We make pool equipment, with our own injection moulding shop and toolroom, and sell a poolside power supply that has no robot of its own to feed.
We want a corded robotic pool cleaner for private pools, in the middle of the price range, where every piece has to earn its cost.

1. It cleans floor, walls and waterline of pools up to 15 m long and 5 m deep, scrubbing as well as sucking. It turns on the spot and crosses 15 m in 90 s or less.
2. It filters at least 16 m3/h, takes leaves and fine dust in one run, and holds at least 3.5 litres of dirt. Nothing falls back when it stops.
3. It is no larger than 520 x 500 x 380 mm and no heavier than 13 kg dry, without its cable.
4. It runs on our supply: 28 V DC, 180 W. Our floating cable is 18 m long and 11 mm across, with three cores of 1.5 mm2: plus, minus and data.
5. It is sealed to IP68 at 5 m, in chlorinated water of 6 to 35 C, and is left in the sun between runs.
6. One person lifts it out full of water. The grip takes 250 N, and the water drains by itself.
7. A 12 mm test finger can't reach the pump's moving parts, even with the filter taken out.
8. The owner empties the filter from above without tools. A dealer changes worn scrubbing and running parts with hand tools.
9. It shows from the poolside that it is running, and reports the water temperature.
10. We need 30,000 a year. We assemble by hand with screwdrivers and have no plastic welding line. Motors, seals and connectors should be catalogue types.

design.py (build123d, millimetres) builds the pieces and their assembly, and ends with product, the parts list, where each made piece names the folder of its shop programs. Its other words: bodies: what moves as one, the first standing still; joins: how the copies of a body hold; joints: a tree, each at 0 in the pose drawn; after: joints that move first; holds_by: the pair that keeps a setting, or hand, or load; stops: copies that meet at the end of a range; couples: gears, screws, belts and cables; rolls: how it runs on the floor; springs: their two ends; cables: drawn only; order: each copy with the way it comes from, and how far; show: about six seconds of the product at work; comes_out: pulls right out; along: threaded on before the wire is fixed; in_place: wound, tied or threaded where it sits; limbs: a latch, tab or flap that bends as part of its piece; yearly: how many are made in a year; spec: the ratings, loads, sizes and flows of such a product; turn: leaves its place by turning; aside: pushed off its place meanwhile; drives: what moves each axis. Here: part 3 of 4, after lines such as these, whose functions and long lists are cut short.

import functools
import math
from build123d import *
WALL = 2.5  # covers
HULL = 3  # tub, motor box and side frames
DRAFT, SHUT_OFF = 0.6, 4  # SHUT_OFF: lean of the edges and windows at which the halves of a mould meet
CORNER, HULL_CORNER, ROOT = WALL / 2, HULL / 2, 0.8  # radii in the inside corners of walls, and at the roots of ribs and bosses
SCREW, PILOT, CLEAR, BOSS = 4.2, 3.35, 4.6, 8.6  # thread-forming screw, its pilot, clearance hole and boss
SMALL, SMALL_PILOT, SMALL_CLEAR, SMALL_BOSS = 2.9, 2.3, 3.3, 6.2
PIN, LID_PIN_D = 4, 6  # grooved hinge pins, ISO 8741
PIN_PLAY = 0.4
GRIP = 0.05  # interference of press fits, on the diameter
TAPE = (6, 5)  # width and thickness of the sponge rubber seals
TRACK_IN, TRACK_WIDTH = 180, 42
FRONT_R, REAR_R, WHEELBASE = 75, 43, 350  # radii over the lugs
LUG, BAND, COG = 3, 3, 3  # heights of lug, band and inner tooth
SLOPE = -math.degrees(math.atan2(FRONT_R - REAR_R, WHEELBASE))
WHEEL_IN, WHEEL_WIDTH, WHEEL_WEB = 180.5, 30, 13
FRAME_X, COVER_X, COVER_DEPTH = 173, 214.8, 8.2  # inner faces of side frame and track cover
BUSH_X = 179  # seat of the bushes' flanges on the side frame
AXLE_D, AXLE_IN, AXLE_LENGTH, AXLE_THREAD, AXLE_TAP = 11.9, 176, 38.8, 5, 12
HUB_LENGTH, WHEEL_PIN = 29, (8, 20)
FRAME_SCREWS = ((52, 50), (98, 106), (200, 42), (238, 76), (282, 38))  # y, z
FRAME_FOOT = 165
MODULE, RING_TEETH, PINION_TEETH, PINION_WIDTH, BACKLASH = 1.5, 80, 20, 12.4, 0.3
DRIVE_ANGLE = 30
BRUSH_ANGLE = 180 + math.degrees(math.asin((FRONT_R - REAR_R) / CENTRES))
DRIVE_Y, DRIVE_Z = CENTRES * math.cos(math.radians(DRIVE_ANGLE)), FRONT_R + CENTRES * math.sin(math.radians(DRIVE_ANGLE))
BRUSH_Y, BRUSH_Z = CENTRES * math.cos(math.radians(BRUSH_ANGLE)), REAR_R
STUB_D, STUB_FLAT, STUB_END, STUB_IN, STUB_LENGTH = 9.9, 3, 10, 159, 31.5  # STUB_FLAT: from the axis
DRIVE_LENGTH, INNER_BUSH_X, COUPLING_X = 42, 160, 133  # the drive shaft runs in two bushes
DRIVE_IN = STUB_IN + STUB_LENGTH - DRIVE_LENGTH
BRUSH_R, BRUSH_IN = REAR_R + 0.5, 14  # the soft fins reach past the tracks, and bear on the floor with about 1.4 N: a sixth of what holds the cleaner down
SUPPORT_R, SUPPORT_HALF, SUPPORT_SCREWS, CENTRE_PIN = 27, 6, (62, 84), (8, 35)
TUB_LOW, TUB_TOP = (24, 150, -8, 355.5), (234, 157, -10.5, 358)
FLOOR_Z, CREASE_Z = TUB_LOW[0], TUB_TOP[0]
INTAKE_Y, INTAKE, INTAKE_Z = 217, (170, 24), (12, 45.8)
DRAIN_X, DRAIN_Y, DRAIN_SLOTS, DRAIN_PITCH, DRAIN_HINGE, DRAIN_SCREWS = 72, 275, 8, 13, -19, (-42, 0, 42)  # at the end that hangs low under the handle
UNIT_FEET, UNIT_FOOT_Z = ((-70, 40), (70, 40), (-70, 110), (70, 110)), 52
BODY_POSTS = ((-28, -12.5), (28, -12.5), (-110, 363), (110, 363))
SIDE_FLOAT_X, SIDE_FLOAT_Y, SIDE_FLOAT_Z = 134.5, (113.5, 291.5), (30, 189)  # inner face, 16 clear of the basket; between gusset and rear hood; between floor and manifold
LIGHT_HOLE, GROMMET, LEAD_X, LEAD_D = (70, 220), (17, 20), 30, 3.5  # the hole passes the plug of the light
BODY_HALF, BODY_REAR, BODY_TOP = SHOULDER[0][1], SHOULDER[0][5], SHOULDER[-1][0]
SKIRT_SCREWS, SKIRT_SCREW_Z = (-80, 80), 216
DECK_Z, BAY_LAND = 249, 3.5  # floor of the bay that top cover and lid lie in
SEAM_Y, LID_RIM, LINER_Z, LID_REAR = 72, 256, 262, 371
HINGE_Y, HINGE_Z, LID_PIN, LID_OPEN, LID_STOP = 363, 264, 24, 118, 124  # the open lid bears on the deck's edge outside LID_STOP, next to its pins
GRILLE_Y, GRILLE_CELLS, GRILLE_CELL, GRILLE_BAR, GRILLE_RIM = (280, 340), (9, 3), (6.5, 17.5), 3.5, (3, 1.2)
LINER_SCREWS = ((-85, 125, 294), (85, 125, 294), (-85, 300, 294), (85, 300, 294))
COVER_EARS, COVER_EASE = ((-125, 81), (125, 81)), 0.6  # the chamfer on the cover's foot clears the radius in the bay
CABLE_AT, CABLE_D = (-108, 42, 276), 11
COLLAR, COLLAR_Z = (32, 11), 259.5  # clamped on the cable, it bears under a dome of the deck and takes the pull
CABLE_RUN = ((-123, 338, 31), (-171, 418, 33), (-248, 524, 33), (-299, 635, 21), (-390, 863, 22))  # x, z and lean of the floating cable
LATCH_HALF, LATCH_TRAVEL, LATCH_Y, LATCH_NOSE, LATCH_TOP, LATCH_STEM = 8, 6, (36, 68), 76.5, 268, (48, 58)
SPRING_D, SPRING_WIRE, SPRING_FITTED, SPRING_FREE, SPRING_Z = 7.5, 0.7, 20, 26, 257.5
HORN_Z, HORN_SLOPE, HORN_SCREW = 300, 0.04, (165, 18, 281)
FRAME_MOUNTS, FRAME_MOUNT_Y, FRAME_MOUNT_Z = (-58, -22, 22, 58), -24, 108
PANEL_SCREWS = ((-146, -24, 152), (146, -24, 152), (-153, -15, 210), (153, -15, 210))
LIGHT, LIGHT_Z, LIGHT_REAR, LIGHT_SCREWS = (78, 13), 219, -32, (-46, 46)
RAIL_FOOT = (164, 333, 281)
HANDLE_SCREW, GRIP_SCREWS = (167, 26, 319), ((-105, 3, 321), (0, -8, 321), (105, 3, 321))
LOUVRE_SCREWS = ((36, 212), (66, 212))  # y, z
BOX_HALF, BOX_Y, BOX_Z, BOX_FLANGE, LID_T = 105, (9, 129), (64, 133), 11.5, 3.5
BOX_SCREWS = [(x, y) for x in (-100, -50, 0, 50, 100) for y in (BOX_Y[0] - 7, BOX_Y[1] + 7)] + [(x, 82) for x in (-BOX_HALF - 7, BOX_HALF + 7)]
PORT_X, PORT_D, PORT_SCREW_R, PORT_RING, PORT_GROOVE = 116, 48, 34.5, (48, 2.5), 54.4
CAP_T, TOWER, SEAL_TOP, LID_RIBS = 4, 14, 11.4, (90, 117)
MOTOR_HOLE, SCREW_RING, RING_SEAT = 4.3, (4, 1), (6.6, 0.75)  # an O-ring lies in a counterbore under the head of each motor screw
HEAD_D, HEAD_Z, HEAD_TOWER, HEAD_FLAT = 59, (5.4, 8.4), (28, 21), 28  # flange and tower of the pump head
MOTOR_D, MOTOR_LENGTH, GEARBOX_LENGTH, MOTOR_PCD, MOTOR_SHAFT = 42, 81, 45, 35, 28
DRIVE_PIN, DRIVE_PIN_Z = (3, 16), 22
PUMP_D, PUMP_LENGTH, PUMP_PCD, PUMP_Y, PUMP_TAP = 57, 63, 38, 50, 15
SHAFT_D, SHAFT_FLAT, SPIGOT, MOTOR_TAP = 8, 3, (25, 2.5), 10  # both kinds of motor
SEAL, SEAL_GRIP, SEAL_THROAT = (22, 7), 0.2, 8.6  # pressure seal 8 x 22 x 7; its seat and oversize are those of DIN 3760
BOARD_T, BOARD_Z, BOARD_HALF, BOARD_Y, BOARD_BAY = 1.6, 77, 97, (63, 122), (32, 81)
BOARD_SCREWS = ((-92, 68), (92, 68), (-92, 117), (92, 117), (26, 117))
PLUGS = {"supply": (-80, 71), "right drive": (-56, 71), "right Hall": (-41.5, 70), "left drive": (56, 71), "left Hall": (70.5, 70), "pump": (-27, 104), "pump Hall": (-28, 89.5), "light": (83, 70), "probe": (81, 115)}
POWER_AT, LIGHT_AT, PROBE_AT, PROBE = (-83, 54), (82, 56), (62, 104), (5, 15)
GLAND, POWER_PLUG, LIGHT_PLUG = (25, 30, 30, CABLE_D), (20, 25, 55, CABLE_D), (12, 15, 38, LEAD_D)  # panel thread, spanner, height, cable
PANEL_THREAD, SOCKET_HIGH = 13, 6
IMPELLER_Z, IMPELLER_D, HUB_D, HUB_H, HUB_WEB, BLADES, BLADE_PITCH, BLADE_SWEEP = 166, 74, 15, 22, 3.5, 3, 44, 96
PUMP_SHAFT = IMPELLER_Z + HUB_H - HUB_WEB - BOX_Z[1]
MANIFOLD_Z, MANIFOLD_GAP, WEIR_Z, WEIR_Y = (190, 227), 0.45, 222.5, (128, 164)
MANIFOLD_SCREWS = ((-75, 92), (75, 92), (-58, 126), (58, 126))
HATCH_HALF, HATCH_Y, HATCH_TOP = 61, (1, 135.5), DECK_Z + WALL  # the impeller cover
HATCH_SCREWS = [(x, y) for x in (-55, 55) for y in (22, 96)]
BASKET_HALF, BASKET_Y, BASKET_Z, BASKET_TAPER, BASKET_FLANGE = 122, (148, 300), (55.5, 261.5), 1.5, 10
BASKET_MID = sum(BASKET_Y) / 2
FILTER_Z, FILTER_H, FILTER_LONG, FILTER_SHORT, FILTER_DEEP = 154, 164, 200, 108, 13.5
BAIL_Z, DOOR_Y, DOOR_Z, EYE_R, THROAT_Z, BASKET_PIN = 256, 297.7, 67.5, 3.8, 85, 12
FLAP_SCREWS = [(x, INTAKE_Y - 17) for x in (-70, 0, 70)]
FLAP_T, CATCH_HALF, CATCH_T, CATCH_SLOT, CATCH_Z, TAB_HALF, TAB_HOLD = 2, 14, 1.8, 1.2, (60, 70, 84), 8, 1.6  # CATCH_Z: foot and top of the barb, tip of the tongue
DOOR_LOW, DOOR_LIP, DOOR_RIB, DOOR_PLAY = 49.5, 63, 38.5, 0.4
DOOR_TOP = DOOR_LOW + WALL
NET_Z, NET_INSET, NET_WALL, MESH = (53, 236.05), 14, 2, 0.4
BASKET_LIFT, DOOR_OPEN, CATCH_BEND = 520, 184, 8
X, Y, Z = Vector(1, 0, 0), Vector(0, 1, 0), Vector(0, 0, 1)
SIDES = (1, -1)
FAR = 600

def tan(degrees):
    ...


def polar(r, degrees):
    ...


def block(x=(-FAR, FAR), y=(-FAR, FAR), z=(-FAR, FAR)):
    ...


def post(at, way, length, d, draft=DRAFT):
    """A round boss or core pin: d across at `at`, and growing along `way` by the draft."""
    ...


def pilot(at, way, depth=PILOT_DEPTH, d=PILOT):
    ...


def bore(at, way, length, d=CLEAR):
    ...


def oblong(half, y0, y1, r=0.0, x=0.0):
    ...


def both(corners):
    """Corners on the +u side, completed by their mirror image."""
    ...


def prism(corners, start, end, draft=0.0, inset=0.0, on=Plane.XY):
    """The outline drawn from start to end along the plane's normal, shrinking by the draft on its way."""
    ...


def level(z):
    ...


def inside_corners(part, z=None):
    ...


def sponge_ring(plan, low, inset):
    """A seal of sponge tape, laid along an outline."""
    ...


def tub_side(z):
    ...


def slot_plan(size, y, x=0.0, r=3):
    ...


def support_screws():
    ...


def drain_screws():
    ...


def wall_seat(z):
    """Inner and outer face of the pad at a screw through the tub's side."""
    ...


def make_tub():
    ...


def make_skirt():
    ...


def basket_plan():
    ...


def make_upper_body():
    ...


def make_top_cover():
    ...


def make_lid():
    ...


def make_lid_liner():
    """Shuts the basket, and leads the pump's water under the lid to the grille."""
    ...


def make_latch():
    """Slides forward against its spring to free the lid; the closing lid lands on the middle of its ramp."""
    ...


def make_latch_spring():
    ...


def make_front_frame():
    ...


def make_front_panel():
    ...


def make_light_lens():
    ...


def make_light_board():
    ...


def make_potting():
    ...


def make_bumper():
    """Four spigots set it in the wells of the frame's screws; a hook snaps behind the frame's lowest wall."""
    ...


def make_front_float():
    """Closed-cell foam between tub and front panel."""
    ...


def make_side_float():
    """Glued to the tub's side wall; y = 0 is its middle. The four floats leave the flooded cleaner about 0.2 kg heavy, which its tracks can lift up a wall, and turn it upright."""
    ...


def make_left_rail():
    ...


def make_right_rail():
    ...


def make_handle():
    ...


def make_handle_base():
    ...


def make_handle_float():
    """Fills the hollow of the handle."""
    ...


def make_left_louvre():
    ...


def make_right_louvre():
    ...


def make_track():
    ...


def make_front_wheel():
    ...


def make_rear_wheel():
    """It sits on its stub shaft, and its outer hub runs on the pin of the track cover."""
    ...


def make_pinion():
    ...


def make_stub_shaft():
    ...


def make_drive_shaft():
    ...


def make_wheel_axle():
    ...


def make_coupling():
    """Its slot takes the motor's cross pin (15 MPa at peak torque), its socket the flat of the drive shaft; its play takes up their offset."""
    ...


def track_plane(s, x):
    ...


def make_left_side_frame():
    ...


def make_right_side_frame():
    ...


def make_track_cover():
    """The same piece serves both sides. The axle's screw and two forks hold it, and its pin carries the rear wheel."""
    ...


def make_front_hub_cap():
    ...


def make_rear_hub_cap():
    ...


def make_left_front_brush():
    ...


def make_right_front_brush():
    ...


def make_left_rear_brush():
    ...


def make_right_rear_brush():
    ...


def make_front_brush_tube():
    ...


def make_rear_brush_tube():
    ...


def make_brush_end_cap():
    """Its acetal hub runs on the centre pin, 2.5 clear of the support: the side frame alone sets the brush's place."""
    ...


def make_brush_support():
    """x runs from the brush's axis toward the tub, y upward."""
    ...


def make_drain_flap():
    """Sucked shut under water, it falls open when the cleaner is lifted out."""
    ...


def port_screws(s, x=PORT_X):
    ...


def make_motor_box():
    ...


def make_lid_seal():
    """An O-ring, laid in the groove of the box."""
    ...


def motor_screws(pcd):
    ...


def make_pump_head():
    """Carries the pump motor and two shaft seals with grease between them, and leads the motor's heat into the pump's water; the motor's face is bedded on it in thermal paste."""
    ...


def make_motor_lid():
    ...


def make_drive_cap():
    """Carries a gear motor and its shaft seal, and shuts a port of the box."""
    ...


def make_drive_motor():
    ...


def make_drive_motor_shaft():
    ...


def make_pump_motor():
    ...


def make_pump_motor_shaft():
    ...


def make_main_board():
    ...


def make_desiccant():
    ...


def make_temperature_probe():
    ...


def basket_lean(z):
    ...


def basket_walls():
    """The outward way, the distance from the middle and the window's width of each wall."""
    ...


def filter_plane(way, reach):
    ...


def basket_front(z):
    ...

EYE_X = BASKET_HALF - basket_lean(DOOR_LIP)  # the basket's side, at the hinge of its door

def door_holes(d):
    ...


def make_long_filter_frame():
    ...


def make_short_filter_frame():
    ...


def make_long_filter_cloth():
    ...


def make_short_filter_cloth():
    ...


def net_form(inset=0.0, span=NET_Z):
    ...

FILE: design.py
def make_net():
    """The open weave is drawn as a skin."""
    with BuildPart() as net:
        add(net_form(NET_WALL))
        add(net_form(NET_WALL + MESH), mode=Mode.SUBTRACT)
    return net.part


def bail_holes():
    return [bore((s * BASKET_HALF, BASKET_MID, BAIL_Z), X * s, 10, PIN - GRIP) for s in SIDES]


def bail_band(low, top, inset):
    plan = both([(BASKET_HALF + 8.5, BASKET_MID - 30), (BASKET_HALF + 8.5, BASKET_Y[1] + 8.5, 18.5)])
    return prism(plan, low, top, 1, inset).cut(prism(plan, low, top, -1, 8 - inset))


def make_bail():
    r = BAIL_Z - DECK_Z - HULL - 0.05
    with BuildPart() as bail:
        add([bail_band(BAIL_Z, BAIL_Z + way * r, 0) for way in SIDES])
        add(prism([(BASKET_MID - r, BAIL_Z - r, r - 0.1), (FAR, BAIL_Z - r), (FAR, BAIL_Z + r), (BASKET_MID - r, BAIL_Z + r, r - 0.1)], -200, 200, on=Plane.YZ), mode=Mode.INTERSECT)
        add([bail_band(BAIL_Z - r, BAIL_Z + r - WALL, 2.3) & block(y=(BASKET_MID + 4.3, FAR)), *bail_holes()], mode=Mode.SUBTRACT)
    return bail.part


def door_form(inset=0.0):
    return prism(basket_plan(), DOOR_LIP, DOOR_LOW + inset, BASKET_TAPER, basket_lean(DOOR_LIP) - DOOR_PLAY - WALL + inset)


def catch_line():
    """y and z along the rear face of the door's tongue."""
    _, hook, tip = CATCH_Z
    return [(basket_front(z) - DOOR_PLAY - out, z) for z, out in ((DOOR_TOP, 0), (hook + 4, 0), (tip, 2.4))]


def catch_tongue():
    """Hooks over the basket's barb; a finger pulls its tip forward with about 12 N to drop the door."""
    rear = catch_line()
    return prism(rear + [(y - CATCH_T, z) for y, z in rear[::-1]], -CATCH_HALF, CATCH_HALF, on=Plane.YZ)


def catch_window():
    return block((-TAB_HALF - 0.3, TAB_HALF + 0.3), (BASKET_Y[0] - 5, basket_front(DOOR_TOP)), (CATCH_Z[0], CATCH_Z[1] + 0.1))


def flap_plan():
    return oblong(INTAKE[0] / 2 + 2.6, FLAP_SCREWS[0][1] - 6, INTAKE_Y + INTAKE[1] / 2 + 2.6, 4)


def make_basket_door():
    """The basket's bottom, with the inlet throat. Its lip stands round the walls and keeps them from bulging; its ribs hold it flat on its seal."""
    half, (front, rear) = BASKET_HALF - basket_lean(DOOR_TOP) - 1, (BASKET_MID + s * (BASKET_MID - basket_front(DOOR_TOP) - 1) for s in (-1, 1))
    ribs = [oblong(half - 6, y - 1, y + 1) for y in (front, rear)] + [oblong(1, front + 6, rear - 6, 0, s * half) for s in SIDES]
    ear = [(DOOR_Y - 22, DOOR_LIP), (DOOR_Y + EYE_R, DOOR_LIP), (DOOR_Y + EYE_R, DOOR_Z + EYE_R, EYE_R), (DOOR_Y - 6, DOOR_Z + EYE_R, 6)]
    with BuildPart() as door:
        add(door_form())
        add(door_form(WALL), mode=Mode.SUBTRACT)
        add([prism(slot_plan(INTAKE, INTAKE_Y), THROAT_Z, DOOR_LOW + 1, -DRAFT, -2.6), *(post((x, y, THROAT_Z), -Z, THROAT_Z - DOOR_LOW - 1, SMALL_BOSS) for x, y in FLAP_SCREWS)])
        fillet(inside_corners(door.part).filter_by(lambda edge: edge.center().Z > DOOR_TOP + 1), ROOT)
        fillet(inside_corners(door.part, DOOR_TOP), CORNER)
        add(block((-CATCH_HALF - CATCH_SLOT, CATCH_HALF + CATCH_SLOT), (0, BASKET_Y[0] + 10), (DOOR_TOP, FAR)), mode=Mode.SUBTRACT)
        add([prism(rib, DOOR_LOW + 1, DOOR_RIB, DRAFT) for rib in ribs] + [prism(ear, s * (EYE_X + DOOR_PLAY), s * (EYE_X + DOOR_PLAY + WALL), on=Plane.YZ) for s in SIDES])
        fillet(inside_corners(door.part, DOOR_LOW), ROOT)
        add(catch_tongue())
        cores = [post((x, y, THROAT_Z - 10.5), -Z, THROAT_Z - DOOR_LOW - 10.5, 3) for x, y in FLAP_SCREWS]
        add([prism(slot_plan(INTAKE, INTAKE_Y), THROAT_Z, DOOR_LOW, -DRAFT), catch_window(), *cores], mode=Mode.SUBTRACT)
        add([*door_holes(PIN + PIN_PLAY), *(pilot((x, y, THROAT_Z), -Z, 8.5, SMALL_PILOT) for x, y in FLAP_SCREWS)], mode=Mode.SUBTRACT)
    return door.part


def make_door_seal():
    return sponge_ring(basket_plan(), DOOR_TOP, basket_lean(DOOR_TOP) - 0.3)


def make_throat_seal():
    return sponge_ring(slot_plan(INTAKE, INTAKE_Y), DOOR_LOW - TAPE[1], -TAPE[0] - 0.4)


def make_inlet_flap():
    """The flow lifts it; it keeps the dirt in when the pump stops."""
    with BuildPart() as flap:
        add(prism(flap_plan(), 0, FLAP_T))
        add([bore((x, y, 0), Z, FLAP_T, SMALL_CLEAR) for x, y in FLAP_SCREWS], mode=Mode.SUBTRACT)
    return flap.part


# ---------------------------------------------------------------- standard parts

def turned(*profile):
    """A part of revolution about z, from its corners (r, z)."""
    with BuildPart() as part:
        with BuildSketch(Plane.XZ):
            Polygon(*profile, align=None)
        revolve(axis=Axis.Z)
    return part.part


def pan_screw(d, length, head, high, tip, point):
    with BuildPart() as screw:
        add(turned((0, -length), (tip / 2, -length), (d / 2, point - length), (d / 2, 0), (head / 2, 0), (head / 2, 0.5 * high), (0.31 * head, high), (0, high)))
        with BuildSketch(level(high)):  # cross recess
            Rectangle(0.55 * head, 0.12 * head)
            Rectangle(0.12 * head, 0.55 * head)
        extrude(amount=-0.6 * high, mode=Mode.SUBTRACT)
    return screw.part


def make_screw():
    return pan_screw(SCREW, 13, 8, 3.5, 0.8, 3.4)


def make_long_screw():
    return pan_screw(SCREW, 50, 8, 3.5, 0.8, 3.4)


def make_small_screw():
    return pan_screw(SMALL, 9.5, 5.5, 2.4, 0.6, 2.3)


def make_motor_screw():
    return pan_screw(4, 20, 8, 3.1, 3.1, 0.5)


def make_pump_screw():
    return pan_screw(4, 16, 8, 3.1, 3.1, 0.5)


def make_axle_screw():
    return pan_screw(AXLE_THREAD, 12, 9.5, 3.7, 3.8, 0.6)


def dowel(d, length):
    """A grooved pin; its three grooves are left off."""
    return turned((0, 0), (0.4 * d, 0), (d / 2, d / 10), (d / 2, length - d / 10), (0.4 * d, length), (0, length))


def make_centre_pin():
    return dowel(*CENTRE_PIN)


def make_wheel_pin():
    return dowel(*WHEEL_PIN)


def make_drive_pin():
    return dowel(*DRIVE_PIN)


def make_lid_pin():
    return dowel(LID_PIN_D, LID_PIN)


def make_basket_pin():
    return dowel(PIN, BASKET_PIN)


def bush(inside, length, flange):
    """A flanged plain bush; its flange stands on z = 0."""
    r = inside / 2 + 0.03
    return turned((r, 1 - length), (inside / 2 + 0.55, 1 - length), (inside / 2 + 1, 1.8 - length), (inside / 2 + 1, 0), (flange / 2, 0), (flange / 2, 1), (r + 0.3, 1), (r, 0.7))


def make_shaft_bush():
    return bush(10, 10, 18)


def make_wheel_bush():
    return bush(12, 9, 20)


def make_shaft_seal():
    """The open side, with the short lip and its spring, looks to the water at +z; the second lip keeps the grease in."""
    r, out, w = SHAFT_D / 2, (SEAL[0] + SEAL_GRIP) / 2, SEAL[1]
    return turned((out - 0.5, 0), (out, 0.7), (out, w - 0.7), (out - 0.5, w), (out - 1.8, w), (out - 2, 3), (r + 2.1, 3), (r + 2.1, 4), (r + 2.9, 4.6), (r + 2.1, 6), (r + 1.6, 6), (r, 4.6), (r + 1, 2.5),
                  (r + 0.9, 1.2), (r, 0.5), (r, 0.2), (r + 1.5, 0))


def o_ring(inside, cord):
    with BuildPart() as ring:
        Torus((inside + cord) / 2, cord / 2)
    return ring.part


def make_port_seal():
    return o_ring(*PORT_RING)


def make_screw_seal():
    return o_ring(*SCREW_RING)


def make_grommet():
    """Slit, to go round the lead of the light; the slit is left off."""
    (hole, flange), r = GROMMET, LEAD_D / 2
    return turned((r, -1.5), (flange / 2, -1.5), (flange / 2, 0), (hole / 2, 0), (hole / 2, HULL), (hole / 2 + 0.8, HULL), (hole / 2 - 0.5, HULL + 2), (r, HULL + 2))


def hexagon(across, low, top):
    return prism([tuple(polar(across / math.sqrt(3), 60 * k))[:2] for k in range(6)], low, top)


def make_cable_gland():
    """Drawn up tight; z = 0 is the wall's outer face. Its two halves are drawn as one."""
    d, across, high, cable = GLAND
    with BuildPart() as body:
        add(turned((0, 1 - PANEL_THREAD), (d / 2, 1 - PANEL_THREAD), (d / 2, 0.6 * high), (0.48 * across, 0.6 * high), (0.48 * across, 0.75 * high), (0.42 * across, 0.92 * high), (cable / 2 + 1.2, high), (0, high)))
        add([hexagon(across, 1, 0.24 * high), hexagon(across, 0.28 * high, 0.64 * high)])
        add(bore((0, 0, -PANEL_THREAD), Z, 50, cable), mode=Mode.SUBTRACT)
    return body.part


def panel_socket(d, across, *_):
    with BuildPart() as socket:
        add([bore((0, 0, 1 - PANEL_THREAD), Z, PANEL_THREAD + 2 * SOCKET_HIGH, d), hexagon(across, 1, SOCKET_HIGH - 1)])
    return socket.part


def cable_plug(d, across, high, cable):
    """Screwed home on its socket."""
    ring, body, seat = across / 2 + 0.5, d / 2 + 0.5, 2 * SOCKET_HIGH + 1
    return turned((0, seat), (d / 2, seat), (d / 2, SOCKET_HIGH), (ring, SOCKET_HIGH), (ring, 0.4 * high), (body, 0.42 * high), (body, 0.7 * high), (body + 1, 0.7 * high), (body + 1, 0.92 * high),
                  (cable / 2 + 1.5, high), (cable / 2, high), (cable / 2, 0.6 * high), (0, 0.6 * high))


def panel_ring(d, across, *_):
    return turned((d / 2, 0), (across / 2, 0), (across / 2, 1), (d / 2, 1))


def panel_nut(d, across, *_):
    with BuildPart() as nut:
        add(hexagon(across + 1, -6, 0))
        add(bore((0, 0, 0), -Z, 6, d), mode=Mode.SUBTRACT)
    return nut.part


def make_cable_gland_ring():
    return panel_ring(*GLAND)


def make_cable_gland_nut():
    return panel_nut(*GLAND)


def make_power_socket():
    return panel_socket(*POWER_PLUG)


def make_power_socket_ring():
    return panel_ring(*POWER_PLUG)


def make_power_socket_nut():
    return panel_nut(*POWER_PLUG)


def make_power_plug():
    return cable_plug(*POWER_PLUG)


def make_light_socket():
    return panel_socket(*LIGHT_PLUG)


def make_light_socket_ring():
    return panel_ring(*LIGHT_PLUG)


def make_light_socket_nut():
    return panel_nut(*LIGHT_PLUG)


def make_light_plug():
    return cable_plug(*LIGHT_PLUG)


def make_cable_collar():
    """Two halves and their screws, drawn as one ring."""
    d, wide = COLLAR
    return turned((CABLE_D / 2, 0), (d / 2 - 0.5, 0), (d / 2, -0.5), (d / 2, 0.5 - wide), (d / 2 - 0.5, -wide), (CABLE_D / 2, -wide))


# ---------------------------------------------------------------- places

def flank(s, x, y, z, turn=0.0):
    """A place on a cross axis, on the left (s = 1) or the right: z looks outward, x is turned up from +y."""
    return Plane((s * x, y, z), (0, *tuple(polar(1, turn))[:2]), (s, 0, 0)).location


def facing(at, way):
    return Plane(at, z_dir=way).location


WHEEL_TURN = 180 + SLOPE
DRIVE_TURN, BRUSH_TURN = (a + (WHEEL_TURN - a) * RING_TEETH / PINION_TEETH for a in (DRIVE_ANGLE, BRUSH_ANGLE))
DRIVE, FRONT_ROLL, REAR_ROLL = (DRIVE_Y, DRIVE_Z, DRIVE_TURN), (BRUSH_Y, BRUSH_Z, BRUSH_TURN), (WHEELBASE, REAR_R, SLOPE)
LID_TOP, PUMP = BOX_Z[1] + LID_T, Pos(0, PUMP_Y, BOX_Z[1])
LIGHT_BOARD_Y = LIGHT_REAR - 6 + BOARD_T
DRIVE_SEATS = [flank(s, PORT_X, DRIVE_Y, DRIVE_Z) * Pos(at + Z * TOWER) for s in SIDES for at in motor_screws(MOTOR_PCD)]
PUMP_SEATS = [PUMP * Pos(at + Z * HEAD_Z[1]) for at in motor_screws(PUMP_PCD)]
FILTERS = [filter_plane(way, reach).location for way, reach, _ in basket_walls()]
POWER_SEAT, LIGHT_SEAT = Vector(*POWER_AT, LID_TOP), Vector(*LIGHT_AT, LID_TOP)
GROMMET_SEAT = Vector(LIGHT_HOLE[0], TUB_TOP[2] + 0.15, LIGHT_HOLE[1])

# Screws by their job: the seats of their heads, and the way that the heads look
SCREWS = {
    "left cap": [(at, X) for at in port_screws(1, PORT_X + CAP_T)],
    "right cap": [(at, -X) for at in port_screws(-1, PORT_X + CAP_T)],
    "box": [((x, y, LID_TOP), Z) for x, y in BOX_SCREWS],
    "manifold": [((x, y, MANIFOLD_Z[0] + 14 + WALL), Z) for x, y in MANIFOLD_SCREWS],
    "feet": [((x, y, UNIT_FOOT_Z - WALL), -Z) for x, y in UNIT_FEET],
    "supports": [((x, y, z - 4), -Z) for x, y, z in support_screws()],
    "skirt": [((x, BODY_REAR - 0.3, SKIRT_SCREW_Z), Y) for x in SKIRT_SCREWS],
    "left louvre": [((wall_seat(z)[0], y, z), -X) for y, z in LOUVRE_SCREWS],
    "right louvre": [((-wall_seat(z)[0], y, z), X) for y, z in LOUVRE_SCREWS],
    "body": [((x, y, DECK_Z), Z) for x, y in BODY_POSTS],
    "panel": [((x, y + WALL, z), Y) for x, y, z in PANEL_SCREWS],
    "frame": [((x, FRAME_MOUNT_Y - WALL, FRAME_MOUNT_Z), -Y) for x in FRAME_MOUNTS],
    "cover": [((x, y, DECK_Z + WALL), Z) for x, y in COVER_EARS],
    "hatch": [((x, y, HATCH_TOP), Z) for x, y in HATCH_SCREWS],
    "liner": [((x, y, z - WALL), -Z) for x, y, z in LINER_SCREWS],
    "grip": [((x, y, z - WALL), -Z) for x, y, z in GRIP_SCREWS],
    "handle": [((s * HANDLE_SCREW[0], HANDLE_SCREW[1], HANDLE_SCREW[2] - WALL), -Z) for s in SIDES],
    "rails": [((s * RAIL_FOOT[0], RAIL_FOOT[1], RAIL_FOOT[2] + WALL), Z) for s in SIDES],
    "horns": [((s * HORN_SCREW[0], HORN_SCREW[1] + WALL, HORN_SCREW[2]), Y) for s in SIDES],
    "left frame": [((FRAME_FOOT + WALL, y, z), X) for y, z in FRAME_SCREWS],
    "right frame": [((-FRAME_FOOT - WALL, y, z), -X) for y, z in FRAME_SCREWS],
}
SMALL_SCREWS = {
    "board": [((x, y, BOARD_Z + BOARD_T), Z) for x, y in BOARD_SCREWS],
    "drains": [((x, y, z - FLAP_T), -Z) for x, y, z in drain_screws()],
    "lens": [((x, LIGHT_REAR - WALL, LIGHT_Z), -Y) for x in LIGHT_SCREWS],
    "flap": [((x, y, THROAT_Z + FLAP_T), Z) for x, y in FLAP_SCREWS],
}


# ---------------------------------------------------------------- the product

def copies(name, first, count=1):
    return [f"{name}-{first + k}" for k in range(count)]


def screws(job):
    name, table = ("Screw", SCREWS) if job in SCREWS else ("Small screw", SMALL_SCREWS)
    return copies(name, 1 + sum(len(table[other]) for other in list(table)[:list(table).index(job)]), len(table[job]))


def put(names, way=None, travel=30):
    step = {"put": [names] if isinstance(names, str) else names}
    return {**step, "from": list(way), "travel": travel} if way else step


def drive_in(job):
    return put(screws(job), {**SCREWS, **SMALL_SCREWS}[job][0][1], 20)


def group(name, *steps):
    return {"group": name, "steps": list(steps)}


def made(material, finish, *names):
    return {name: {"folder": name.lower().replace(" ", "_"), "material": material, "finish": finish} for name in names}


def bought(what, material, finish, grams, **more):
    return {"bought": what, "material": material, "finish": finish, "grams": grams, **more}


def stainless(what):
    return {"bought": what, "material": "stainless steel 316", "finish": "stainless steel"}


def thread(male, d, pitch, at, length):
    return {"male": male, "d": d, "pitch": pitch, "from": list(at), "to": list(Vector(at) - Z * length)}


def panel_pieces(name, what, d, grams):
    return {name: bought(what, "PA6", BLACK, grams, threads=[thread(True, d, 1.5, Z, PANEL_THREAD)]), f"{name} ring": bought(what, "rubber EPDM", "black rubber", 0.3),
            f"{name} nut": bought(what, "PA6", BLACK, 2, threads=[thread(False, d, 1.5, Z * 0, 6)])}


def grooved(what, grams):
    return bought(f"grooved pin {what}, stainless A4", "stainless steel 316", "stainless steel", grams)


def hinge(name, at, axis, on="frame", **more):
    return {"name": name, "type": "hinge", "on": on, "moves": name, "at": list(at), "axis": list(axis), **more}


def lead(d, finish, *points):
    return {"d": d, "finish": finish, "through": [["frame", list(at), list(Vector(way).normalized())] for at, way in points]}


def crawl(distance, impeller):
    turn = round(math.degrees(distance / (FRONT_R - LUG - BAND / 2)))
    return {"roll": distance, "left wheel": turn, "right wheel": turn, "impeller": impeller}


def motor_tail(x):
    way = Vector(0, 1, 1).normalized()
    return Vector(x, DRIVE_Y, DRIVE_Z) + way * MOTOR_D / 2, way


def plug(name, high=9):
    return (*PLUGS[name], BOARD_Z + BOARD_T + high), -Z


BLACK, GREY, LIGHT_GREY, DARK_GREY, WHITE = "#101114 plastic", "#8a949e plastic", "#b4bcc4 plastic", "#343a42 plastic", "#e6e6e0 plastic"
GEAR_MOTOR = "brushless planetary gear motor 42 mm, 24 V, 20 W, 110 rpm, 1 N m, with Hall encoder; cross-drilled shaft with a hard-chromed, ground seal land"
PUMP_MOTOR = "brushless motor 57 mm, 24 V, 90 W, 2800 rpm, 0.3 N m, with Hall encoder; shaft with a hard-chromed, ground seal land"
POWER_CONNECTOR = "circular connector, 3 pins, 15 A, IP68: panel socket M20 x 1.5, and keyed screw-terminal plug for cable 7 to 12 mm"
LIGHT_CONNECTOR = "circular connector, 2 pins, 5 A, IP68: panel socket M12 x 1.5, and keyed plug for cable 3 to 5 mm"
SPONGE = "self-adhesive closed-cell EPDM sponge tape 6 x 5, soft"
MOTOR_SCREW, PUMP_SCREW, AXLE_SCREW = (f"{job} screw with nylon patch" for job in ("Motor", "Pump", "Axle"))  # the patch locks the thread
RATIO = RING_TEETH // PINION_TEETH
FLANKS = (("left", "Left", 1, X), ("right", "Right", 2, -X))  # name, name of its pieces, number of its copies, outward

bodies, joints, couples, drives, joins, unit_steps, flank_steps = {"frame": ["Tub-1"]}, [], [], [], [], [], []
for side, hand, n, out in FLANKS:
    wheel, drive, brush, rear = (f"{side} {name}" for name in ("wheel", "drive", "front brush", "rear brush"))
    stubs, pinions, end_caps = [f"Drive shaft-{n}", *copies("Stub shaft", 2 * n - 1, 2)], copies("Pinion", 2 * n - 1, 2), copies("Brush end cap", 2 * n - 1, 2)
    wheel_bushes, shaft_bushes, axle_screws = copies("Wheel bush", 2 * n - 1, 2), copies("Shaft bush", 4 * n - 3, 4), copies(AXLE_SCREW, 2 * n - 1, 2)
    rolls = [(f"{hand} {end} brush-1", f"{end.title()} brush tube-{n}", cap) for end, cap in zip(("front", "rear"), end_caps)]
    motor, side_frame, cover = [f"Drive motor-{n}", f"Drive motor shaft-{n}"], f"{hand} side frame-1", f"Track cover-{n}"
    bodies |= {wheel: [f"Front wheel-{n}", *wheel_bushes], drive: [motor[1], f"Drive pin-{n}", f"Coupling-{n}", stubs[0], pinions[0]],
               brush: [*rolls[0], stubs[1], pinions[1]], rear: [*rolls[1], stubs[2], f"Rear wheel-{n}"]}
    joints += [hinge(name, out * BUSH_X + Vector(0, *axis[:2]), X) for name, axis in ((wheel, (0, FRONT_R)), (drive, DRIVE), (brush, FRONT_ROLL), (rear, REAR_ROLL))]
    couples += [{"follows": name, "drive": wheel, "ratio": RATIO, "between": [pinion, f"Front wheel-{n}"]} for name, pinion in zip((drive, brush), pinions)]
    couples.append({"follows": rear, "drive": wheel, "between": [f"Rear wheel-{n}", f"Front wheel-{n}"], "belt": f"Track-{n}"})
    drives.append({"joint": wheel, "by": motor, "rated": 3.6, "peak": 7.2, "speed": 165})
    pressed = [*zip(stubs, (*pinions, f"Rear wheel-{n}")), *((stub, roll[1]) for stub, roll in zip(stubs[1:], rolls)), *(pair for roll in rolls for pair in zip(roll, roll[1:])),
               *((name, side_frame) for name in shaft_bushes), *((name, f"Front wheel-{n}") for name in wheel_bushes), (f"Shaft seal-{n}", f"Drive cap-{n}"),
               (f"Drive pin-{n}", motor[1]), (f"Wheel pin-{n}", cover)]
    joins += [[*pair, "press"] for pair in pressed] + [[name, cover, "snap"] for name in (f"Front hub cap-{n}", f"Rear hub cap-{n}", side_frame)]
    unit_steps += [group(drive, put(f"Drive cap-{n}"), put([f"Shaft seal-{n}", f"Port seal-{n}"], -out), put(motor, -out, 45), put(copies("Screw seal", 4 * n - 3, 4), out),
                         put(copies(MOTOR_SCREW, 4 * n - 3, 4), out), put(f"Drive pin-{n}", Plane(flank(out.X, 0, *DRIVE)).y_dir)), put(f"@{drive}", out, 100), drive_in(f"{side} cap")]
    flank_steps.append(put(f"Coupling-{n}", out, 60))
    for name, (skin, tube, cap) in zip((brush, rear), rolls):
        flank_steps += [group(name, put(tube), put(skin, out, 170), put(cap, -out)), put(f"@{name}", out, 190)]
    flank_steps += [group(f"{side} frame", put(side_frame), put([*shaft_bushes[:3], f"Wheel axle-{n}"], out), put([shaft_bushes[3], axle_screws[0]], -out)), put(f"@{side} frame", out, 50), drive_in(f"{side} frame"),
                    put(stubs, out, 50), put([*pinions, f"Rear wheel-{n}"], out),
                    group(wheel, put(f"Front wheel-{n}"), put(wheel_bushes[0], -out), put(wheel_bushes[1], out)), put(f"@{wheel}", out, 45), put(f"Track-{n}", out, 50),
                    group(f"{side} cover", put(cover), put(f"Wheel pin-{n}", out)), put(f"@{side} cover", out, 45), put(axle_screws[1], out), put([f"Front hub cap-{n}", f"Rear hub cap-{n}"], out)]

PANELS = [(f"{size} filter frame-{n}", f"{size} filter cloth-{n}") for size in ("Long", "Short") for n in (1, 2)]
basket_steps = [step for (frame, cloth), place in zip(PANELS, FILTERS) for normal in [Plane(place).z_dir]
                for step in (group(frame, put(frame), put(cloth, -normal)), {"put": [f"@{frame}"], "path": [list(normal * -6), [0, 0, 210]]})]

product = {
    "name": "Dolphin Explorer robotic pool cleaner, tracked underwater robot",
    "yearly": 30000,
    "pieces": {
        **made("ASA", LIGHT_GREY, "Tub"),
        **made("PP", DARK_GREY, "Front brush tube", "Rear brush tube"),
        **made("ASA", BLACK, "Skirt", "Upper body", "Top cover", "Lid", "Front panel", "Track cover", "Front hub cap", "Rear hub cap"),
        **made("ASA", GREY, "Front frame", "Bumper", "Left rail", "Right rail", "Left louvre", "Right louvre"),
        **made("PP-GF30", BLACK, "Handle", "Handle base", "Impeller", "Bail"),
        **made("PBT-GF30", BLACK, "Motor box", "Motor lid", "Drive cap", "Coupling"),
        **made("PP-GF30", DARK_GREY, "Left side frame", "Right side frame"),
        **made("ABS", DARK_GREY, "Lid liner", "Manifold", "Manifold cover", "Impeller cover", "Long filter frame", "Short filter frame"),
        **made("ABS", WHITE, "Shroud", "Net basket", "Basket", "Basket door"),
        **made("acetal (POM)", DARK_GREY, "Latch", "Front wheel", "Rear wheel", "Brush support", "Brush end cap"),
        **made("acetal (POM)", WHITE, "Pinion"),
        **made("TPU", LIGHT_GREY, "Track"),
        **made("TPE", GREY, "Left front brush", "Right front brush", "Left rear brush", "Right rear brush"),
        **made("PC", "#1e7fe0 plastic", "Light lens"),
        **made("foam", WHITE, "Front float", "Side float", "Handle float"),
        **made("rubber EPDM", "black rubber", "Drain flap", "Inlet flap"),
        **made("stainless steel 316", "stainless steel", "Stub shaft", "Drive shaft", "Wheel axle"),
        **made("brass CW617N", "brass", "Pump head"),
        **made("stainless steel 304", "stainless steel", "Latch spring"),
        **made("FR4", "green", "Main board", "Light board"),
        "Drive motor": bought(GEAR_MOTOR, "steel", "blackened steel", 540, threads=[thread(False, 4, 0.7, at, MOTOR_TAP) for at in motor_screws(MOTOR_PCD)]),
        "Drive motor shaft": bought(GEAR_MOTOR, "stainless steel 316", "stainless steel", 19),
        "Pump motor": bought(PUMP_MOTOR, "steel", "blackened steel", 700, threads=[thread(False, 4, 0.7, at, MOTOR_TAP) for at in motor_screws(PUMP_PCD)]),
        "Pump motor shaft": bought(PUMP_MOTOR, "stainless steel 316", "stainless steel", 27, threads=[thread(False, 4, 0.7, Z * PUMP_SHAFT, PUMP_TAP)]),
        "Shaft seal": bought("rotary shaft seal 8 x 22 x 7, pressure type with two lips, 3 bar at 3000 rpm, nbr, stainless spring", "rubber NBR", "black rubber", 5.1),
        "Lid seal": bought("O-ring 205 x 3, EPDM 70", "rubber EPDM", "black rubber", 5.5),
        "Port seal": {"bought": "ORING 48x2.5", "material": "rubber EPDM"},
        "Screw seal": {"bought": "ORING 4x1", "material": "rubber EPDM"},
        **{name: bought(SPONGE, "rubber EPDM", "black rubber", grams) for name, grams in (("Door seal", 3), ("Throat seal", 1.7), ("Duct seal", 1.7))},
        "Grommet": bought("slit rubber grommet for hole 17, wall 3, cable 3.5", "rubber EPDM", "black rubber", 1.8),
        **panel_pieces("Cable gland", "split cable gland M25 x 1.5 with split locknut, long thread, cable 11 mm, nylon", GLAND[0], 19),
        **panel_pieces("Power socket", POWER_CONNECTOR, POWER_PLUG[0], 14), "Power plug": bought(POWER_CONNECTOR, "PA6", BLACK, 24),
        **panel_pieces("Light socket", LIGHT_CONNECTOR, LIGHT_PLUG[0], 5), "Light plug": bought(LIGHT_CONNECTOR, "PA6", BLACK, 8),
        "Cable collar": bought("two-piece clamp collar 11 x 32 x 11, acetal, stainless screws", "acetal (POM)", WHITE, 13),
        "Shaft bush": bought("flanged plain bush 10 x 12 x 10, flange 18, acetal", "acetal (POM)", DARK_GREY, 0.71),
        "Wheel bush": bought("flanged plain bush 12 x 14 x 9, flange 20, acetal", "acetal (POM)", DARK_GREY, 0.77),
        "Long filter cloth": bought("pleated polyester filter cloth, cut to 196 x 160", "polyester felt", WHITE, 24),
        "Short filter cloth": bought("pleated polyester filter cloth, cut to 104 x 160", "polyester felt", WHITE, 13),
        "Net": bought("sleeve of woven polyester filter mesh, 200 micron", "polyester fabric", WHITE, 12),
        "Potting": bought("polyurethane potting resin", "resin", BLACK, 3),
        "Desiccant": bought("silica gel sachet 10 g, self-adhesive", "paper", "#c8a878 paint", 10),
        "Temperature probe": bought("NTC temperature sensor 10k, probe 5 x 15", "stainless steel 316", "stainless steel", 2),
        "Screw": stainless("TAPPING 4.2x13"), "Long screw": stainless("TAPPING 4.2x50"), "Small screw": stainless("TAPPING 2.9x9.5"),
        MOTOR_SCREW: stainless("ISO7045 M4x20"), PUMP_SCREW: stainless("ISO7045 M4x16"), AXLE_SCREW: stainless("ISO7045 M5x12"),
        "Centre pin": grooved("ISO 8742 8 x 35", 14), "Lid pin": grooved("ISO 8741 6 x 24", 5.4), "Basket pin": grooved("ISO 8741 4 x 12", 1.2),
        "Wheel pin": grooved("ISO 8741 8 x 20", 7.9), "Drive pin": grooved("ISO 8742 3 x 16", 0.9),
    },
    "bodies": {
        **bodies,
        "impeller": ["Pump motor shaft-1", "Impeller-1", f"{PUMP_SCREW}-5"],
        "latch": ["Latch-1"],
        "lid": ["Lid-1", "Lid liner-1", *screws("liner"), *copies("Lid pin", 1, 2)],
        "basket": ["Basket-1", "Net basket-1", "Net-1", *copies("Basket pin", 3, 2), *(name for panel in PANELS for name in panel)],
        "bail": ["Bail-1", *copies("Basket pin", 1, 2)],
        "door": ["Basket door-1", "Door seal-1", "Throat seal-1", "Inlet flap-1", *screws("flap")],
    },
    "joins": [  # what is pressed is also shut in between shoulders, or has grooves; flats and tabs carry the torque
        *joins,
        *([f"Centre pin-{n}", f"Brush support-{n}", "press"] for n in (1, 2)),
        *([f"Lid pin-{n}", "Lid-1", "press"] for n in (1, 2)),
        *([f"Basket pin-{n}", "Bail-1" if n < 3 else "Basket-1", "press"] for n in (1, 2, 3, 4)),
        *([frame, "Basket-1", "snap"] for frame, _ in PANELS), *([cloth, frame, "glue"] for frame, cloth in PANELS),
        *([f"Shaft seal-{n}", "Pump head-1", "press"] for n in (3, 4)), ["Bumper-1", "Front frame-1", "snap"], ["Grommet-1", "Tub-1", "snap"],
        ["Front float-1", "Tub-1", "press"], ["Handle float-1", "Handle base-1", "press"], *([f"Side float-{n}", "Tub-1", "glue"] for n in (1, 2)),
        ["Door seal-1", "Basket door-1", "glue"], ["Throat seal-1", "Basket door-1", "glue"], ["Duct seal-1", "Impeller cover-1", "glue"],
        ["Net-1", "Net basket-1", "glue"], *(["Net basket-1", frame, "rests"] for frame, _ in PANELS),
        ["Potting-1", "Light lens-1", "glue"], ["Light board-1", "Potting-1", "glue"], ["Desiccant-1", "Motor box-1", "glue"], ["Temperature probe-1", "Motor lid-1", "glue"],
    ],
    "joints": [
        *joints,
        hinge("impeller", (0, PUMP_Y, IMPELLER_Z), Z),
        {"name": "latch", "type": "slide", "on": "frame", "moves": "latch", "at": [0, LATCH_STEM[0], SPRING_Z], "axis": [0, -1, 0], "range": [0, LATCH_TRAVEL]},
        hinge("lid", (0, HINGE_Y, HINGE_Z), -X, range=[0, LID_OPEN], after={"latch": LATCH_TRAVEL}, holds_by=["Lid-1", "Latch-1"]),
        {"name": "basket", "type": "slide", "on": "frame", "moves": "basket", "at": [0, BASKET_MID, DECK_Z], "axis": [0, 0, 1], "range": [0, BASKET_LIFT], "comes_out": True, "holds_by": "hand",
         "after": {"latch": LATCH_TRAVEL, "lid": LID_OPEN}},  # only lifted by hand: at work it rests on its flange, and the lid's liner keeps it down
        hinge("bail", (0, BASKET_MID, BAIL_Z), X, "basket", range=[0, 180], after={"latch": LATCH_TRAVEL, "lid": LID_OPEN}, holds_by="hand"),
        hinge("door", (0, DOOR_Y, DOOR_Z), X, "basket", range=[0, DOOR_OPEN], after={"latch": LATCH_TRAVEL, "lid": LID_OPEN, "basket": BASKET_LIFT, "catch": CATCH_BEND}, holds_by=["Basket door-1", "Basket-1"]),
    ],
    "limbs": [
        {"name": "catch", "of": "Basket door-1", "box": [[-CATCH_HALF - 0.5, BASKET_Y[0] - 5, DOOR_TOP + 1], [CATCH_HALF + 0.5, BASKET_Y[0] + 10, CATCH_Z[2] + 1]],
         "at": [0, basket_front(DOOR_TOP) - DOOR_PLAY - CATCH_T / 2, DOOR_TOP + 1], "axis": [1, 0, 0], "range": [0, CATCH_BEND]},
        *({"name": f"{side} drain flap", "of": f"Drain flap-{n}", "box": [[-DRAIN_X, DRAIN_HINGE + 5, -1], [DRAIN_X, 20, FLAP_T + 1]],
           "at": [0, DRAIN_Y + DRAIN_HINGE + 5, FLOOR_Z - FLAP_T / 2], "axis": [-1, 0, 0], "range": [0, 35]} for side, _, n, _ in FLANKS),
        {"name": "inlet flap", "of": "Inlet flap-1", "box": [[-INTAKE[0], INTAKE_Y - 12.5, -1], [INTAKE[0], INTAKE_Y + 20, FLAP_T + 1]], "at": [0, INTAKE_Y - 12.5, THROAT_Z + FLAP_T / 2], "axis": [1, 0, 0], "range": [0, 70]},
    ],
    "stops": [
        *({"joint": "latch", "at": at, "between": ["Latch-1", "Top cover-1"]} for at in (0, LATCH_TRAVEL)),
        {"joint": "lid", "at": LID_OPEN, "between": ["Lid-1", "Upper body-1"]}, {"joint": "basket", "at": 0, "between": ["Basket-1", "Upper body-1"]},
        {"joint": "door", "at": DOOR_OPEN, "between": ["Basket door-1", "Long filter frame-2"]}, *({"joint": "bail", "at": at, "between": ["Bail-1", "Basket-1"]} for at in (0, 180)),
    ],
    "springs": [{"copy": "Latch spring-1", "from": ["frame", [0, LATCH_Y[0] - SPRING_FITTED, SPRING_Z]], "to": ["latch", [0, LATCH_Y[0], SPRING_Z]]}],
    "couples": couples,
    "drives": [*drives, {"joint": "impeller", "by": ["Pump motor-1", "Pump motor shaft-1"], "rated": 0.3, "peak": 0.45, "speed": 16800}],
    "rolls": {"along": [0, -1, 0], "wheels": []},
    # Rails: 28 V from the poolside supply (180 W, under 30 V with no load, left out with the swivel), through the floating cable, the power socket, plug J1 and a 10 A fuse; its third core carries data.
    #   The cable's 1.5 mm2 cores leave 25 V at full load, and the bridges chop the rail to the motors' 24 V.
    #   12 V 0.5 A for the gate drivers and the light bar, 5 V 0.1 A for the Hall sensors and 3.3 V 0.1 A for controller and inertial sensor, from regulators on the main board.
    # Each motor has a bridge of six MOSFETs with a gate driver and a shunt, a phase lead and a Hall lead:
    #   left drive on J2 and J3, right drive on J4 and J5 (each 0.9 A, 2.3 A peak), pump on J6 and J7 (4.6 A, 7 A peak); the controller holds their sum to 6.0 A.
    # Light bar: a transistor, and a two-core lead from J8 through the light socket. Water temperature: an NTC probe on J9. The stop button is the supply's own, and cuts its output.
    # Heat: the pump motor loses 28 W, which go through its face, a film of thermal paste and the brass pump head into the water; the drives' and the board's 11 W leave through the walls of the box.
    # The leads inside the box have a loop of slack, so that caps and lid can be lifted and unplugged; they are drawn on the shortest way
    "cables": [
        lead(CABLE_D, "#1238d8 plastic", (POWER_SEAT + Z * 0.6 * POWER_PLUG[2], Z), (POWER_SEAT + Z * POWER_PLUG[2], Z), ((*CABLE_AT[:2], COLLAR_Z - COLLAR[1]), Z), (Vector(CABLE_AT) + Z * GLAND[2], Z),
             *(((x, CABLE_AT[1], z), Z - X * tan(lean)) for x, z, lean in CABLE_RUN)),
        lead(4, "red plastic", (POWER_SEAT + Z * (1 - PANEL_THREAD), -Z), plug("supply", 12)),
        *(lead(3, "red plastic", motor_tail(x), plug(name, 11)) for name, x in (("left drive", 56), ("right drive", -56))),
        *(lead(2.5, "black plastic", motor_tail(x), plug(name, 7)) for name, x in (("left Hall", 62), ("right Hall", -41.5))),
        lead(4, "red plastic", ((-14, PUMP_Y + 25, 112), (-1, 2, 0)), plug("pump", 11)),
        lead(2.5, "black plastic", ((0, PUMP_Y + PUMP_D / 2, 118), Y), plug("pump Hall", 7)),
        lead(2, "black plastic", ((*PROBE_AT, BOX_Z[1]), -Z), plug("probe", 7)),
        lead(LEAD_D, "black plastic", ((LEAD_X, LIGHT_BOARD_Y, LIGHT_Z), Y), ((LEAD_X, LIGHT_REAR, LIGHT_Z), Y), ((LIGHT_SCREWS[1], LIGHT_REAR + 11, LIGHT_Z + 6), X),
             (GROMMET_SEAT + (-11, -12.5, 3), (1, 0, -0.3)), (GROMMET_SEAT - Y * 1.5, Y), (GROMMET_SEAT + Y * (HULL + 2), Y), (LIGHT_SEAT + Z * LIGHT_PLUG[2], -Z), (LIGHT_SEAT + Z * 0.6 * LIGHT_PLUG[2], -Z)),
        lead(2.5, "black plastic", (LIGHT_SEAT + Z * (1 - PANEL_THREAD), -Z), plug("light", 7)),
    ],
    # Both leads come finished and tested. The light's plug goes in through the tub's hole, and the supply lead's small outer end up through deck and top cover;
    # grommet, collar and gland are split, and go round them afterwards. The steps leave the cables out
    "order": [
        put("Tub-1"), put(copies("Drain flap", 1, 2), -Z), drive_in("drains"),
        *(step for n in (1, 2) for step in (group(f"support {n}", put(f"Brush support-{n}"), put(f"Centre pin-{n}", X, 40)), put(f"@support {n}", -Z, 60))), drive_in("supports"),
        put("Skirt-1", Y, 400), drive_in("skirt"), put("Left louvre-1", X), drive_in("left louvre"), put("Right louvre-1", -X), drive_in("right louvre"), put(copies("Side float", 1, 2), Z, 220),
        group("motor unit", put("Motor box-1"), put("Desiccant-1", Z, 80), put("Main board-1", Z, 70), drive_in("board"), *unit_steps, put("Lid seal-1", Z),
              group("pump", put("Motor lid-1"), put("Temperature probe-1", -Z), put(["Port seal-3", "Power socket ring-1", "Light socket ring-1"], Z), put(["Power socket-1", "Light socket-1"], Z),
                    put(["Power socket nut-1", "Light socket nut-1"], -Z), group("head", put("Pump head-1"), put("Shaft seal-4", -Z), put("Shaft seal-3", -Z)), put("@head", Z),
                    put(["Pump motor-1", "Pump motor shaft-1"], -Z, 60), put(copies("Screw seal", 9, 4), Z), put(copies(PUMP_SCREW, 1, 4), Z),
                    put("Impeller-1", Z), put(f"{PUMP_SCREW}-5", Z)),
              put("@pump", Z, 80), drive_in("box"), put("Shroud-1", Z, 50), put("Manifold-1", Z), put(copies("Long screw", 1, 4), Z, 60), put("Manifold cover-1", Z), drive_in("manifold")),
        put("@motor unit", Z, 220), drive_in("feet"), put("Front float-1", -Y),
        group("light", put("Light lens-1"), put("Light board-1", Y), {"put": ["Potting-1"], "in_place": "poured"}), put("@light", -Y), drive_in("lens"), put("Grommet-1", -Y), put(["Power plug-1", "Light plug-1"], Z),
        group("body", put("Upper body-1"), put("Cable collar-1", -Z)), put("@body", Z, 60), drive_in("body"),
        group("hatch", put("Impeller cover-1"), put("Duct seal-1", -Z)), put("@hatch", Z), drive_in("hatch"),
        group("latch", put("Latch-1"), put("Latch spring-1", -Y)), put("@latch", Z),
        group("cover", put("Top cover-1"), put("Cable gland ring-1", Z), put("Cable gland-1", Z), put("Cable gland nut-1", -Z)), put("@cover", Z, 70), drive_in("cover"),
        group("front", put("Front panel-1"), put("Front frame-1", -Y, 90), drive_in("panel"),
              group("handle", put("Handle base-1"), put("Handle float-1", Z), put("Handle-1", Z, 50), drive_in("grip"), put(["Left rail-1", "Right rail-1"], -Z, 50), drive_in("handle")),
              put("@handle", Z, 80), drive_in("horns")),
        {**put("@front", -Y, 450), "turn": {"at": [0, FRAME_MOUNT_Y, FRAME_MOUNT_Z - 5], "axis": [1, 0, 0], "angle": 7}}, drive_in("frame"), drive_in("rails"), put("Bumper-1", -Y),
        *flank_steps,
        group("basket", put("Basket-1"), *basket_steps, put("Bail-1", Z), put("Basket pin-1", X), put("Basket pin-2", -X),
              group("door", put("Basket door-1"), put(["Door seal-1", "Inlet flap-1"], Z, 45), put("Throat seal-1", -Z), drive_in("flap")), put("@door", -Z, 50), put("Basket pin-3", X), put("Basket pin-4", -X),
              group("net", put("Net basket-1"), put("Net-1", Z, 190)), put("@net", Z, 215)),
        put("@basket", Z, 300),
        group("lid", put("Lid-1"), put("Lid liner-1", -Z, 70), drive_in("liner")),
        {**put("@lid", Z, 100), "aside": {"Latch-1": [0, -LATCH_TRAVEL, 0]}}, put("Lid pin-1", X, 40), put("Lid pin-2", -X, 40),
    ],
    "show": [
        {"light": True, "move": crawl(450, 4320), "seconds": 2.4, "steady": True}, {"move": crawl(200, 6840), "seconds": 1.4, "steady": True},
        {"move": {"latch": LATCH_TRAVEL}, "seconds": 0.3}, {"move": {"lid": LID_OPEN}, "seconds": 0.9}, {"move": {"bail": 90}, "seconds": 0.4}, {"move": {"basket": 260}, "seconds": 1},
    ],
    "spec": {
        "grams": 11400, "volts": 28, "watts": 180, "ip": 68, "depth_m": 5,
        "loads": [{"on": "Handle-1", "newtons": 250, "way": [0, 0, 1]}],  # lifted out, full of water
        "flows": [{"of": "water", "bar": 0.1, "in": [0, INTAKE_Y, INTAKE_Z[0] + 3], "out": [0, BASKET_MID, FILTER_Z], "open": {"inlet flap": 70}, "bore": 15},
                  {"of": "water", "bar": 0.1, "in": [0, BOX_Y[1] + 5, IMPELLER_Z], "out": [0, sum(GRILLE_Y) / 2, LINER_Z + 15], "bore": 15},
                  {"of": "water", "bar": 0.1, "in": [0, BOX_Y[1] + 5, IMPELLER_Z], "out": [tub_side(WEIR_Z) - HULL - 1.5, sum(WEIR_Y) / 2, WEIR_Z + 2.2], "bore": 4}],
    },
}

if __name__ == "__main__":
    rolls = [(s, roll) for s in SIDES for roll in (FRONT_ROLL, REAR_ROLL)]
    bush_seats = [place for s in SIDES for place in (*(flank(s, BUSH_X, *axis) for axis in (DRIVE, FRONT_ROLL, REAR_ROLL)), facing((s * INNER_BUSH_X, DRIVE_Y, DRIVE_Z), X * -s))]
    caps = [flank(s, PORT_X, DRIVE_Y, DRIVE_Z) for s in SIDES]
    screw, small_screw, long_screw, motor_screw, pump_screw, axle_screw = make_screw(), make_small_screw(), make_long_screw(), make_motor_screw(), make_pump_screw(), make_axle_screw()
    screw_seal, shaft_seal, port_seal, shaft_bush, wheel_bush = make_screw_seal(), make_shaft_seal(), make_port_seal(), make_shaft_bush(), make_wheel_bush()
    track, track_cover, front_cap, rear_cap, front_wheel, rear_wheel = make_track(), make_track_cover(), make_front_hub_cap(), make_rear_hub_cap(), make_front_wheel(), make_rear_wheel()
    pinion, stub, axle, coupling, drive_cap, drive_motor, gear_shaft = make_pinion(), make_stub_shaft(), make_wheel_axle(), make_coupling(), make_drive_cap(), make_drive_motor(), make_drive_motor_shaft()
    front_tube, rear_tube, end_cap, support, centre_pin, drain_flap = make_front_brush_tube(), make_rear_brush_tube(), make_brush_end_cap(), make_brush_support(), make_centre_pin(), make_drain_flap()
    long_frame, short_frame, long_cloth, short_cloth = make_long_filter_frame(), make_short_filter_frame(), make_long_filter_cloth(), make_short_filter_cloth()
    drive_shaft, drive_pin, wheel_pin, lid_pin, basket_pin, side_float = make_drive_shaft(), make_drive_pin(), make_wheel_pin(), make_lid_pin(), make_basket_pin(), make_side_float()
    assembly = Compound(children=[
        Pos() * make_tub(),  # Tub-1
        Pos() * make_skirt(),  # Skirt-1
        Pos() * make_upper_body(),  # Upper body-1
        Pos() * make_top_cover(),  # Top cover-1
        Pos() * make_lid(),  # Lid-1
        Pos() * make_lid_liner(),  # Lid liner-1
        *[facing((s * (157 - LID_PIN), HINGE_Y, HINGE_Z), X * s) * lid_pin for s in SIDES],  # Lid pin
        Pos() * make_latch(),  # Latch-1
        facing((0, LATCH_Y[0], SPRING_Z), -Y) * make_latch_spring(),  # Latch spring-1
        Pos() * make_front_frame(),  # Front frame-1
        Pos() * make_front_panel(),  # Front panel-1
        Pos() * make_light_lens(),  # Light lens-1
        Plane((0, LIGHT_BOARD_Y, LIGHT_Z), X, -Y).location * make_light_board(),  # Light board-1
        Pos() * make_potting(),  # Potting-1
        facing(GROMMET_SEAT, Y) * make_grommet(),  # Grommet-1
        Pos() * make_bumper(),  # Bumper-1
        Pos() * make_front_float(),  # Front float-1
        *[Pos(0, sum(SIDE_FLOAT_Y) / 2) * Rot(Z=turn) * side_float for turn in (0, 180)],  # Side float
        Pos() * make_left_rail(),  # Left rail-1
        Pos() * make_right_rail(),  # Right rail-1
        Pos() * make_handle(),  # Handle-1
        Pos() * make_handle_base(),  # Handle base-1
        Pos() * make_handle_float(),  # Handle float-1
        Pos() * make_left_louvre(),  # Left louvre-1
        Pos() * make_right_louvre(),  # Right louvre-1
        *[Pos(s * DRAIN_X, DRAIN_Y, FLOOR_Z - FLAP_T) * drain_flap for s in SIDES],  # Drain flap
        Pos() * make_left_side_frame(),  # Left side frame-1
        Pos() * make_right_side_frame(),  # Right side frame-1
        *[track_plane(s, TRACK_IN).location * track for s in SIDES],  # Track
        *[track_plane(s, COVER_X).location * track_cover for s in SIDES],  # Track cover
        *[flank(s, COVER_X, 0, FRONT_R) * front_cap for s in SIDES],  # Front hub cap
        *[flank(s, COVER_X, *REAR_ROLL) * rear_cap for s in SIDES],  # Rear hub cap
        *[flank(s, WHEEL_IN, 0, FRONT_R, WHEEL_TURN) * front_wheel for s in SIDES],  # Front wheel
        *[flank(s, WHEEL_IN, *REAR_ROLL) * rear_wheel for s in SIDES],  # Rear wheel
        *[flank(s, COVER_X + COVER_DEPTH - WALL - WHEEL_PIN[1], *REAR_ROLL) * wheel_pin for s in SIDES],  # Wheel pin
        *[flank(s, AXLE_IN, 0, FRONT_R) * axle for s in SIDES],  # Wheel axle
        *[facing((s * x, 0, FRONT_R), X * s * way) * axle_screw for s in SIDES for x, way in ((FRAME_X, -1), (COVER_X + 1.8, 1))],  # Axle screw with nylon patch
        *[facing((s * x, 0, FRONT_R), X * s * way) * wheel_bush for s in SIDES for x, way in ((WHEEL_IN, -1), (WHEEL_IN + HUB_LENGTH, 1))],  # Wheel bush
        *[place * shaft_bush for place in bush_seats],  # Shaft bush
        *[flank(s, STUB_IN, *roll) * stub for s, roll in rolls],  # Stub shaft
        *[flank(s, DRIVE_IN, *DRIVE) * drive_shaft for s in SIDES],  # Drive shaft
        *[flank(s, WHEEL_IN, *axis) * pinion for s in SIDES for axis in (DRIVE, FRONT_ROLL)],  # Pinion
        *[flank(s, COUPLING_X, *DRIVE) * coupling for s in SIDES],  # Coupling
        flank(1, BRUSH_IN, *FRONT_ROLL) * make_left_front_brush(),  # Left front brush-1
        flank(-1, BRUSH_IN, *FRONT_ROLL) * make_right_front_brush(),  # Right front brush-1
        flank(1, BRUSH_IN, *REAR_ROLL) * make_left_rear_brush(),  # Left rear brush-1
        flank(-1, BRUSH_IN, *REAR_ROLL) * make_right_rear_brush(),  # Right rear brush-1
        *[flank(s, BRUSH_IN, *FRONT_ROLL) * front_tube for s in SIDES],  # Front brush tube
        *[flank(s, BRUSH_IN, *REAR_ROLL) * rear_tube for s in SIDES],  # Rear brush tube
        *[flank(s, BRUSH_IN, *roll) * end_cap for s, roll in rolls],  # Brush end cap
        *[Plane((0, y, BRUSH_Z), Y * way, X * way).location * support for y, way in ((BRUSH_Y, 1), (WHEELBASE, -1))],  # Brush support
        *[facing((-CENTRE_PIN[1] / 2, y, BRUSH_Z), X) * centre_pin for y in (BRUSH_Y, WHEELBASE)],  # Centre pin
        Pos() * make_motor_box(),  # Motor box-1

        Pos() * make_lid_seal(),  # Lid seal-1
        Pos() * make_motor_lid(),  # Motor lid-1
        Pos(0, 0, BOARD_Z) * make_main_board(),  # Main board-1
        Pos(60, 40, BOX_Z[0] + HULL) * make_desiccant(),  # Desiccant-1
        Pos(*PROBE_AT, BOX_Z[1]) * make_temperature_probe(),  # Temperature probe-1
        *[place * drive_cap for place in caps],  # Drive cap
        *[place * port_seal for place in (*(cap * Pos(Z * 0.26 * PORT_RING[1]) for cap in caps), PUMP * Pos(Z * (LID_T + HEAD_Z[0]) / 2))],  # Port seal
        *[place * drive_motor for place in caps],  # Drive motor
        *[flank(s, PORT_X, *DRIVE) * gear_shaft for s in SIDES],  # Drive motor shaft
        *[flank(s, PORT_X, *DRIVE) * facing((0, -DRIVE_PIN[1] / 2, DRIVE_PIN_Z), Y) * drive_pin for s in SIDES],  # Drive pin
        PUMP * make_pump_head(),  # Pump head-1
        PUMP * make_pump_motor(),  # Pump motor-1
        PUMP * make_pump_motor_shaft(),  # Pump motor shaft-1
        *[face * Pos(0, 0, SEAL_TOP - SEAL[1]) * shaft_seal for face in (*caps, PUMP, PUMP * Pos(Z * SEAL[1]))],  # Shaft seal
        *[place * Pos(Z * -RING_SEAT[1] / 2) * screw_seal for place in DRIVE_SEATS + PUMP_SEATS],  # Screw seal
        *[place * motor_screw for place in DRIVE_SEATS],  # Motor screw with nylon patch
        *[place * pump_screw for place in (*PUMP_SEATS, Pos(0, PUMP_Y, IMPELLER_Z + HUB_H))],  # Pump screw with nylon patch
        Pos(CABLE_AT) * make_cable_gland(),  # Cable gland-1
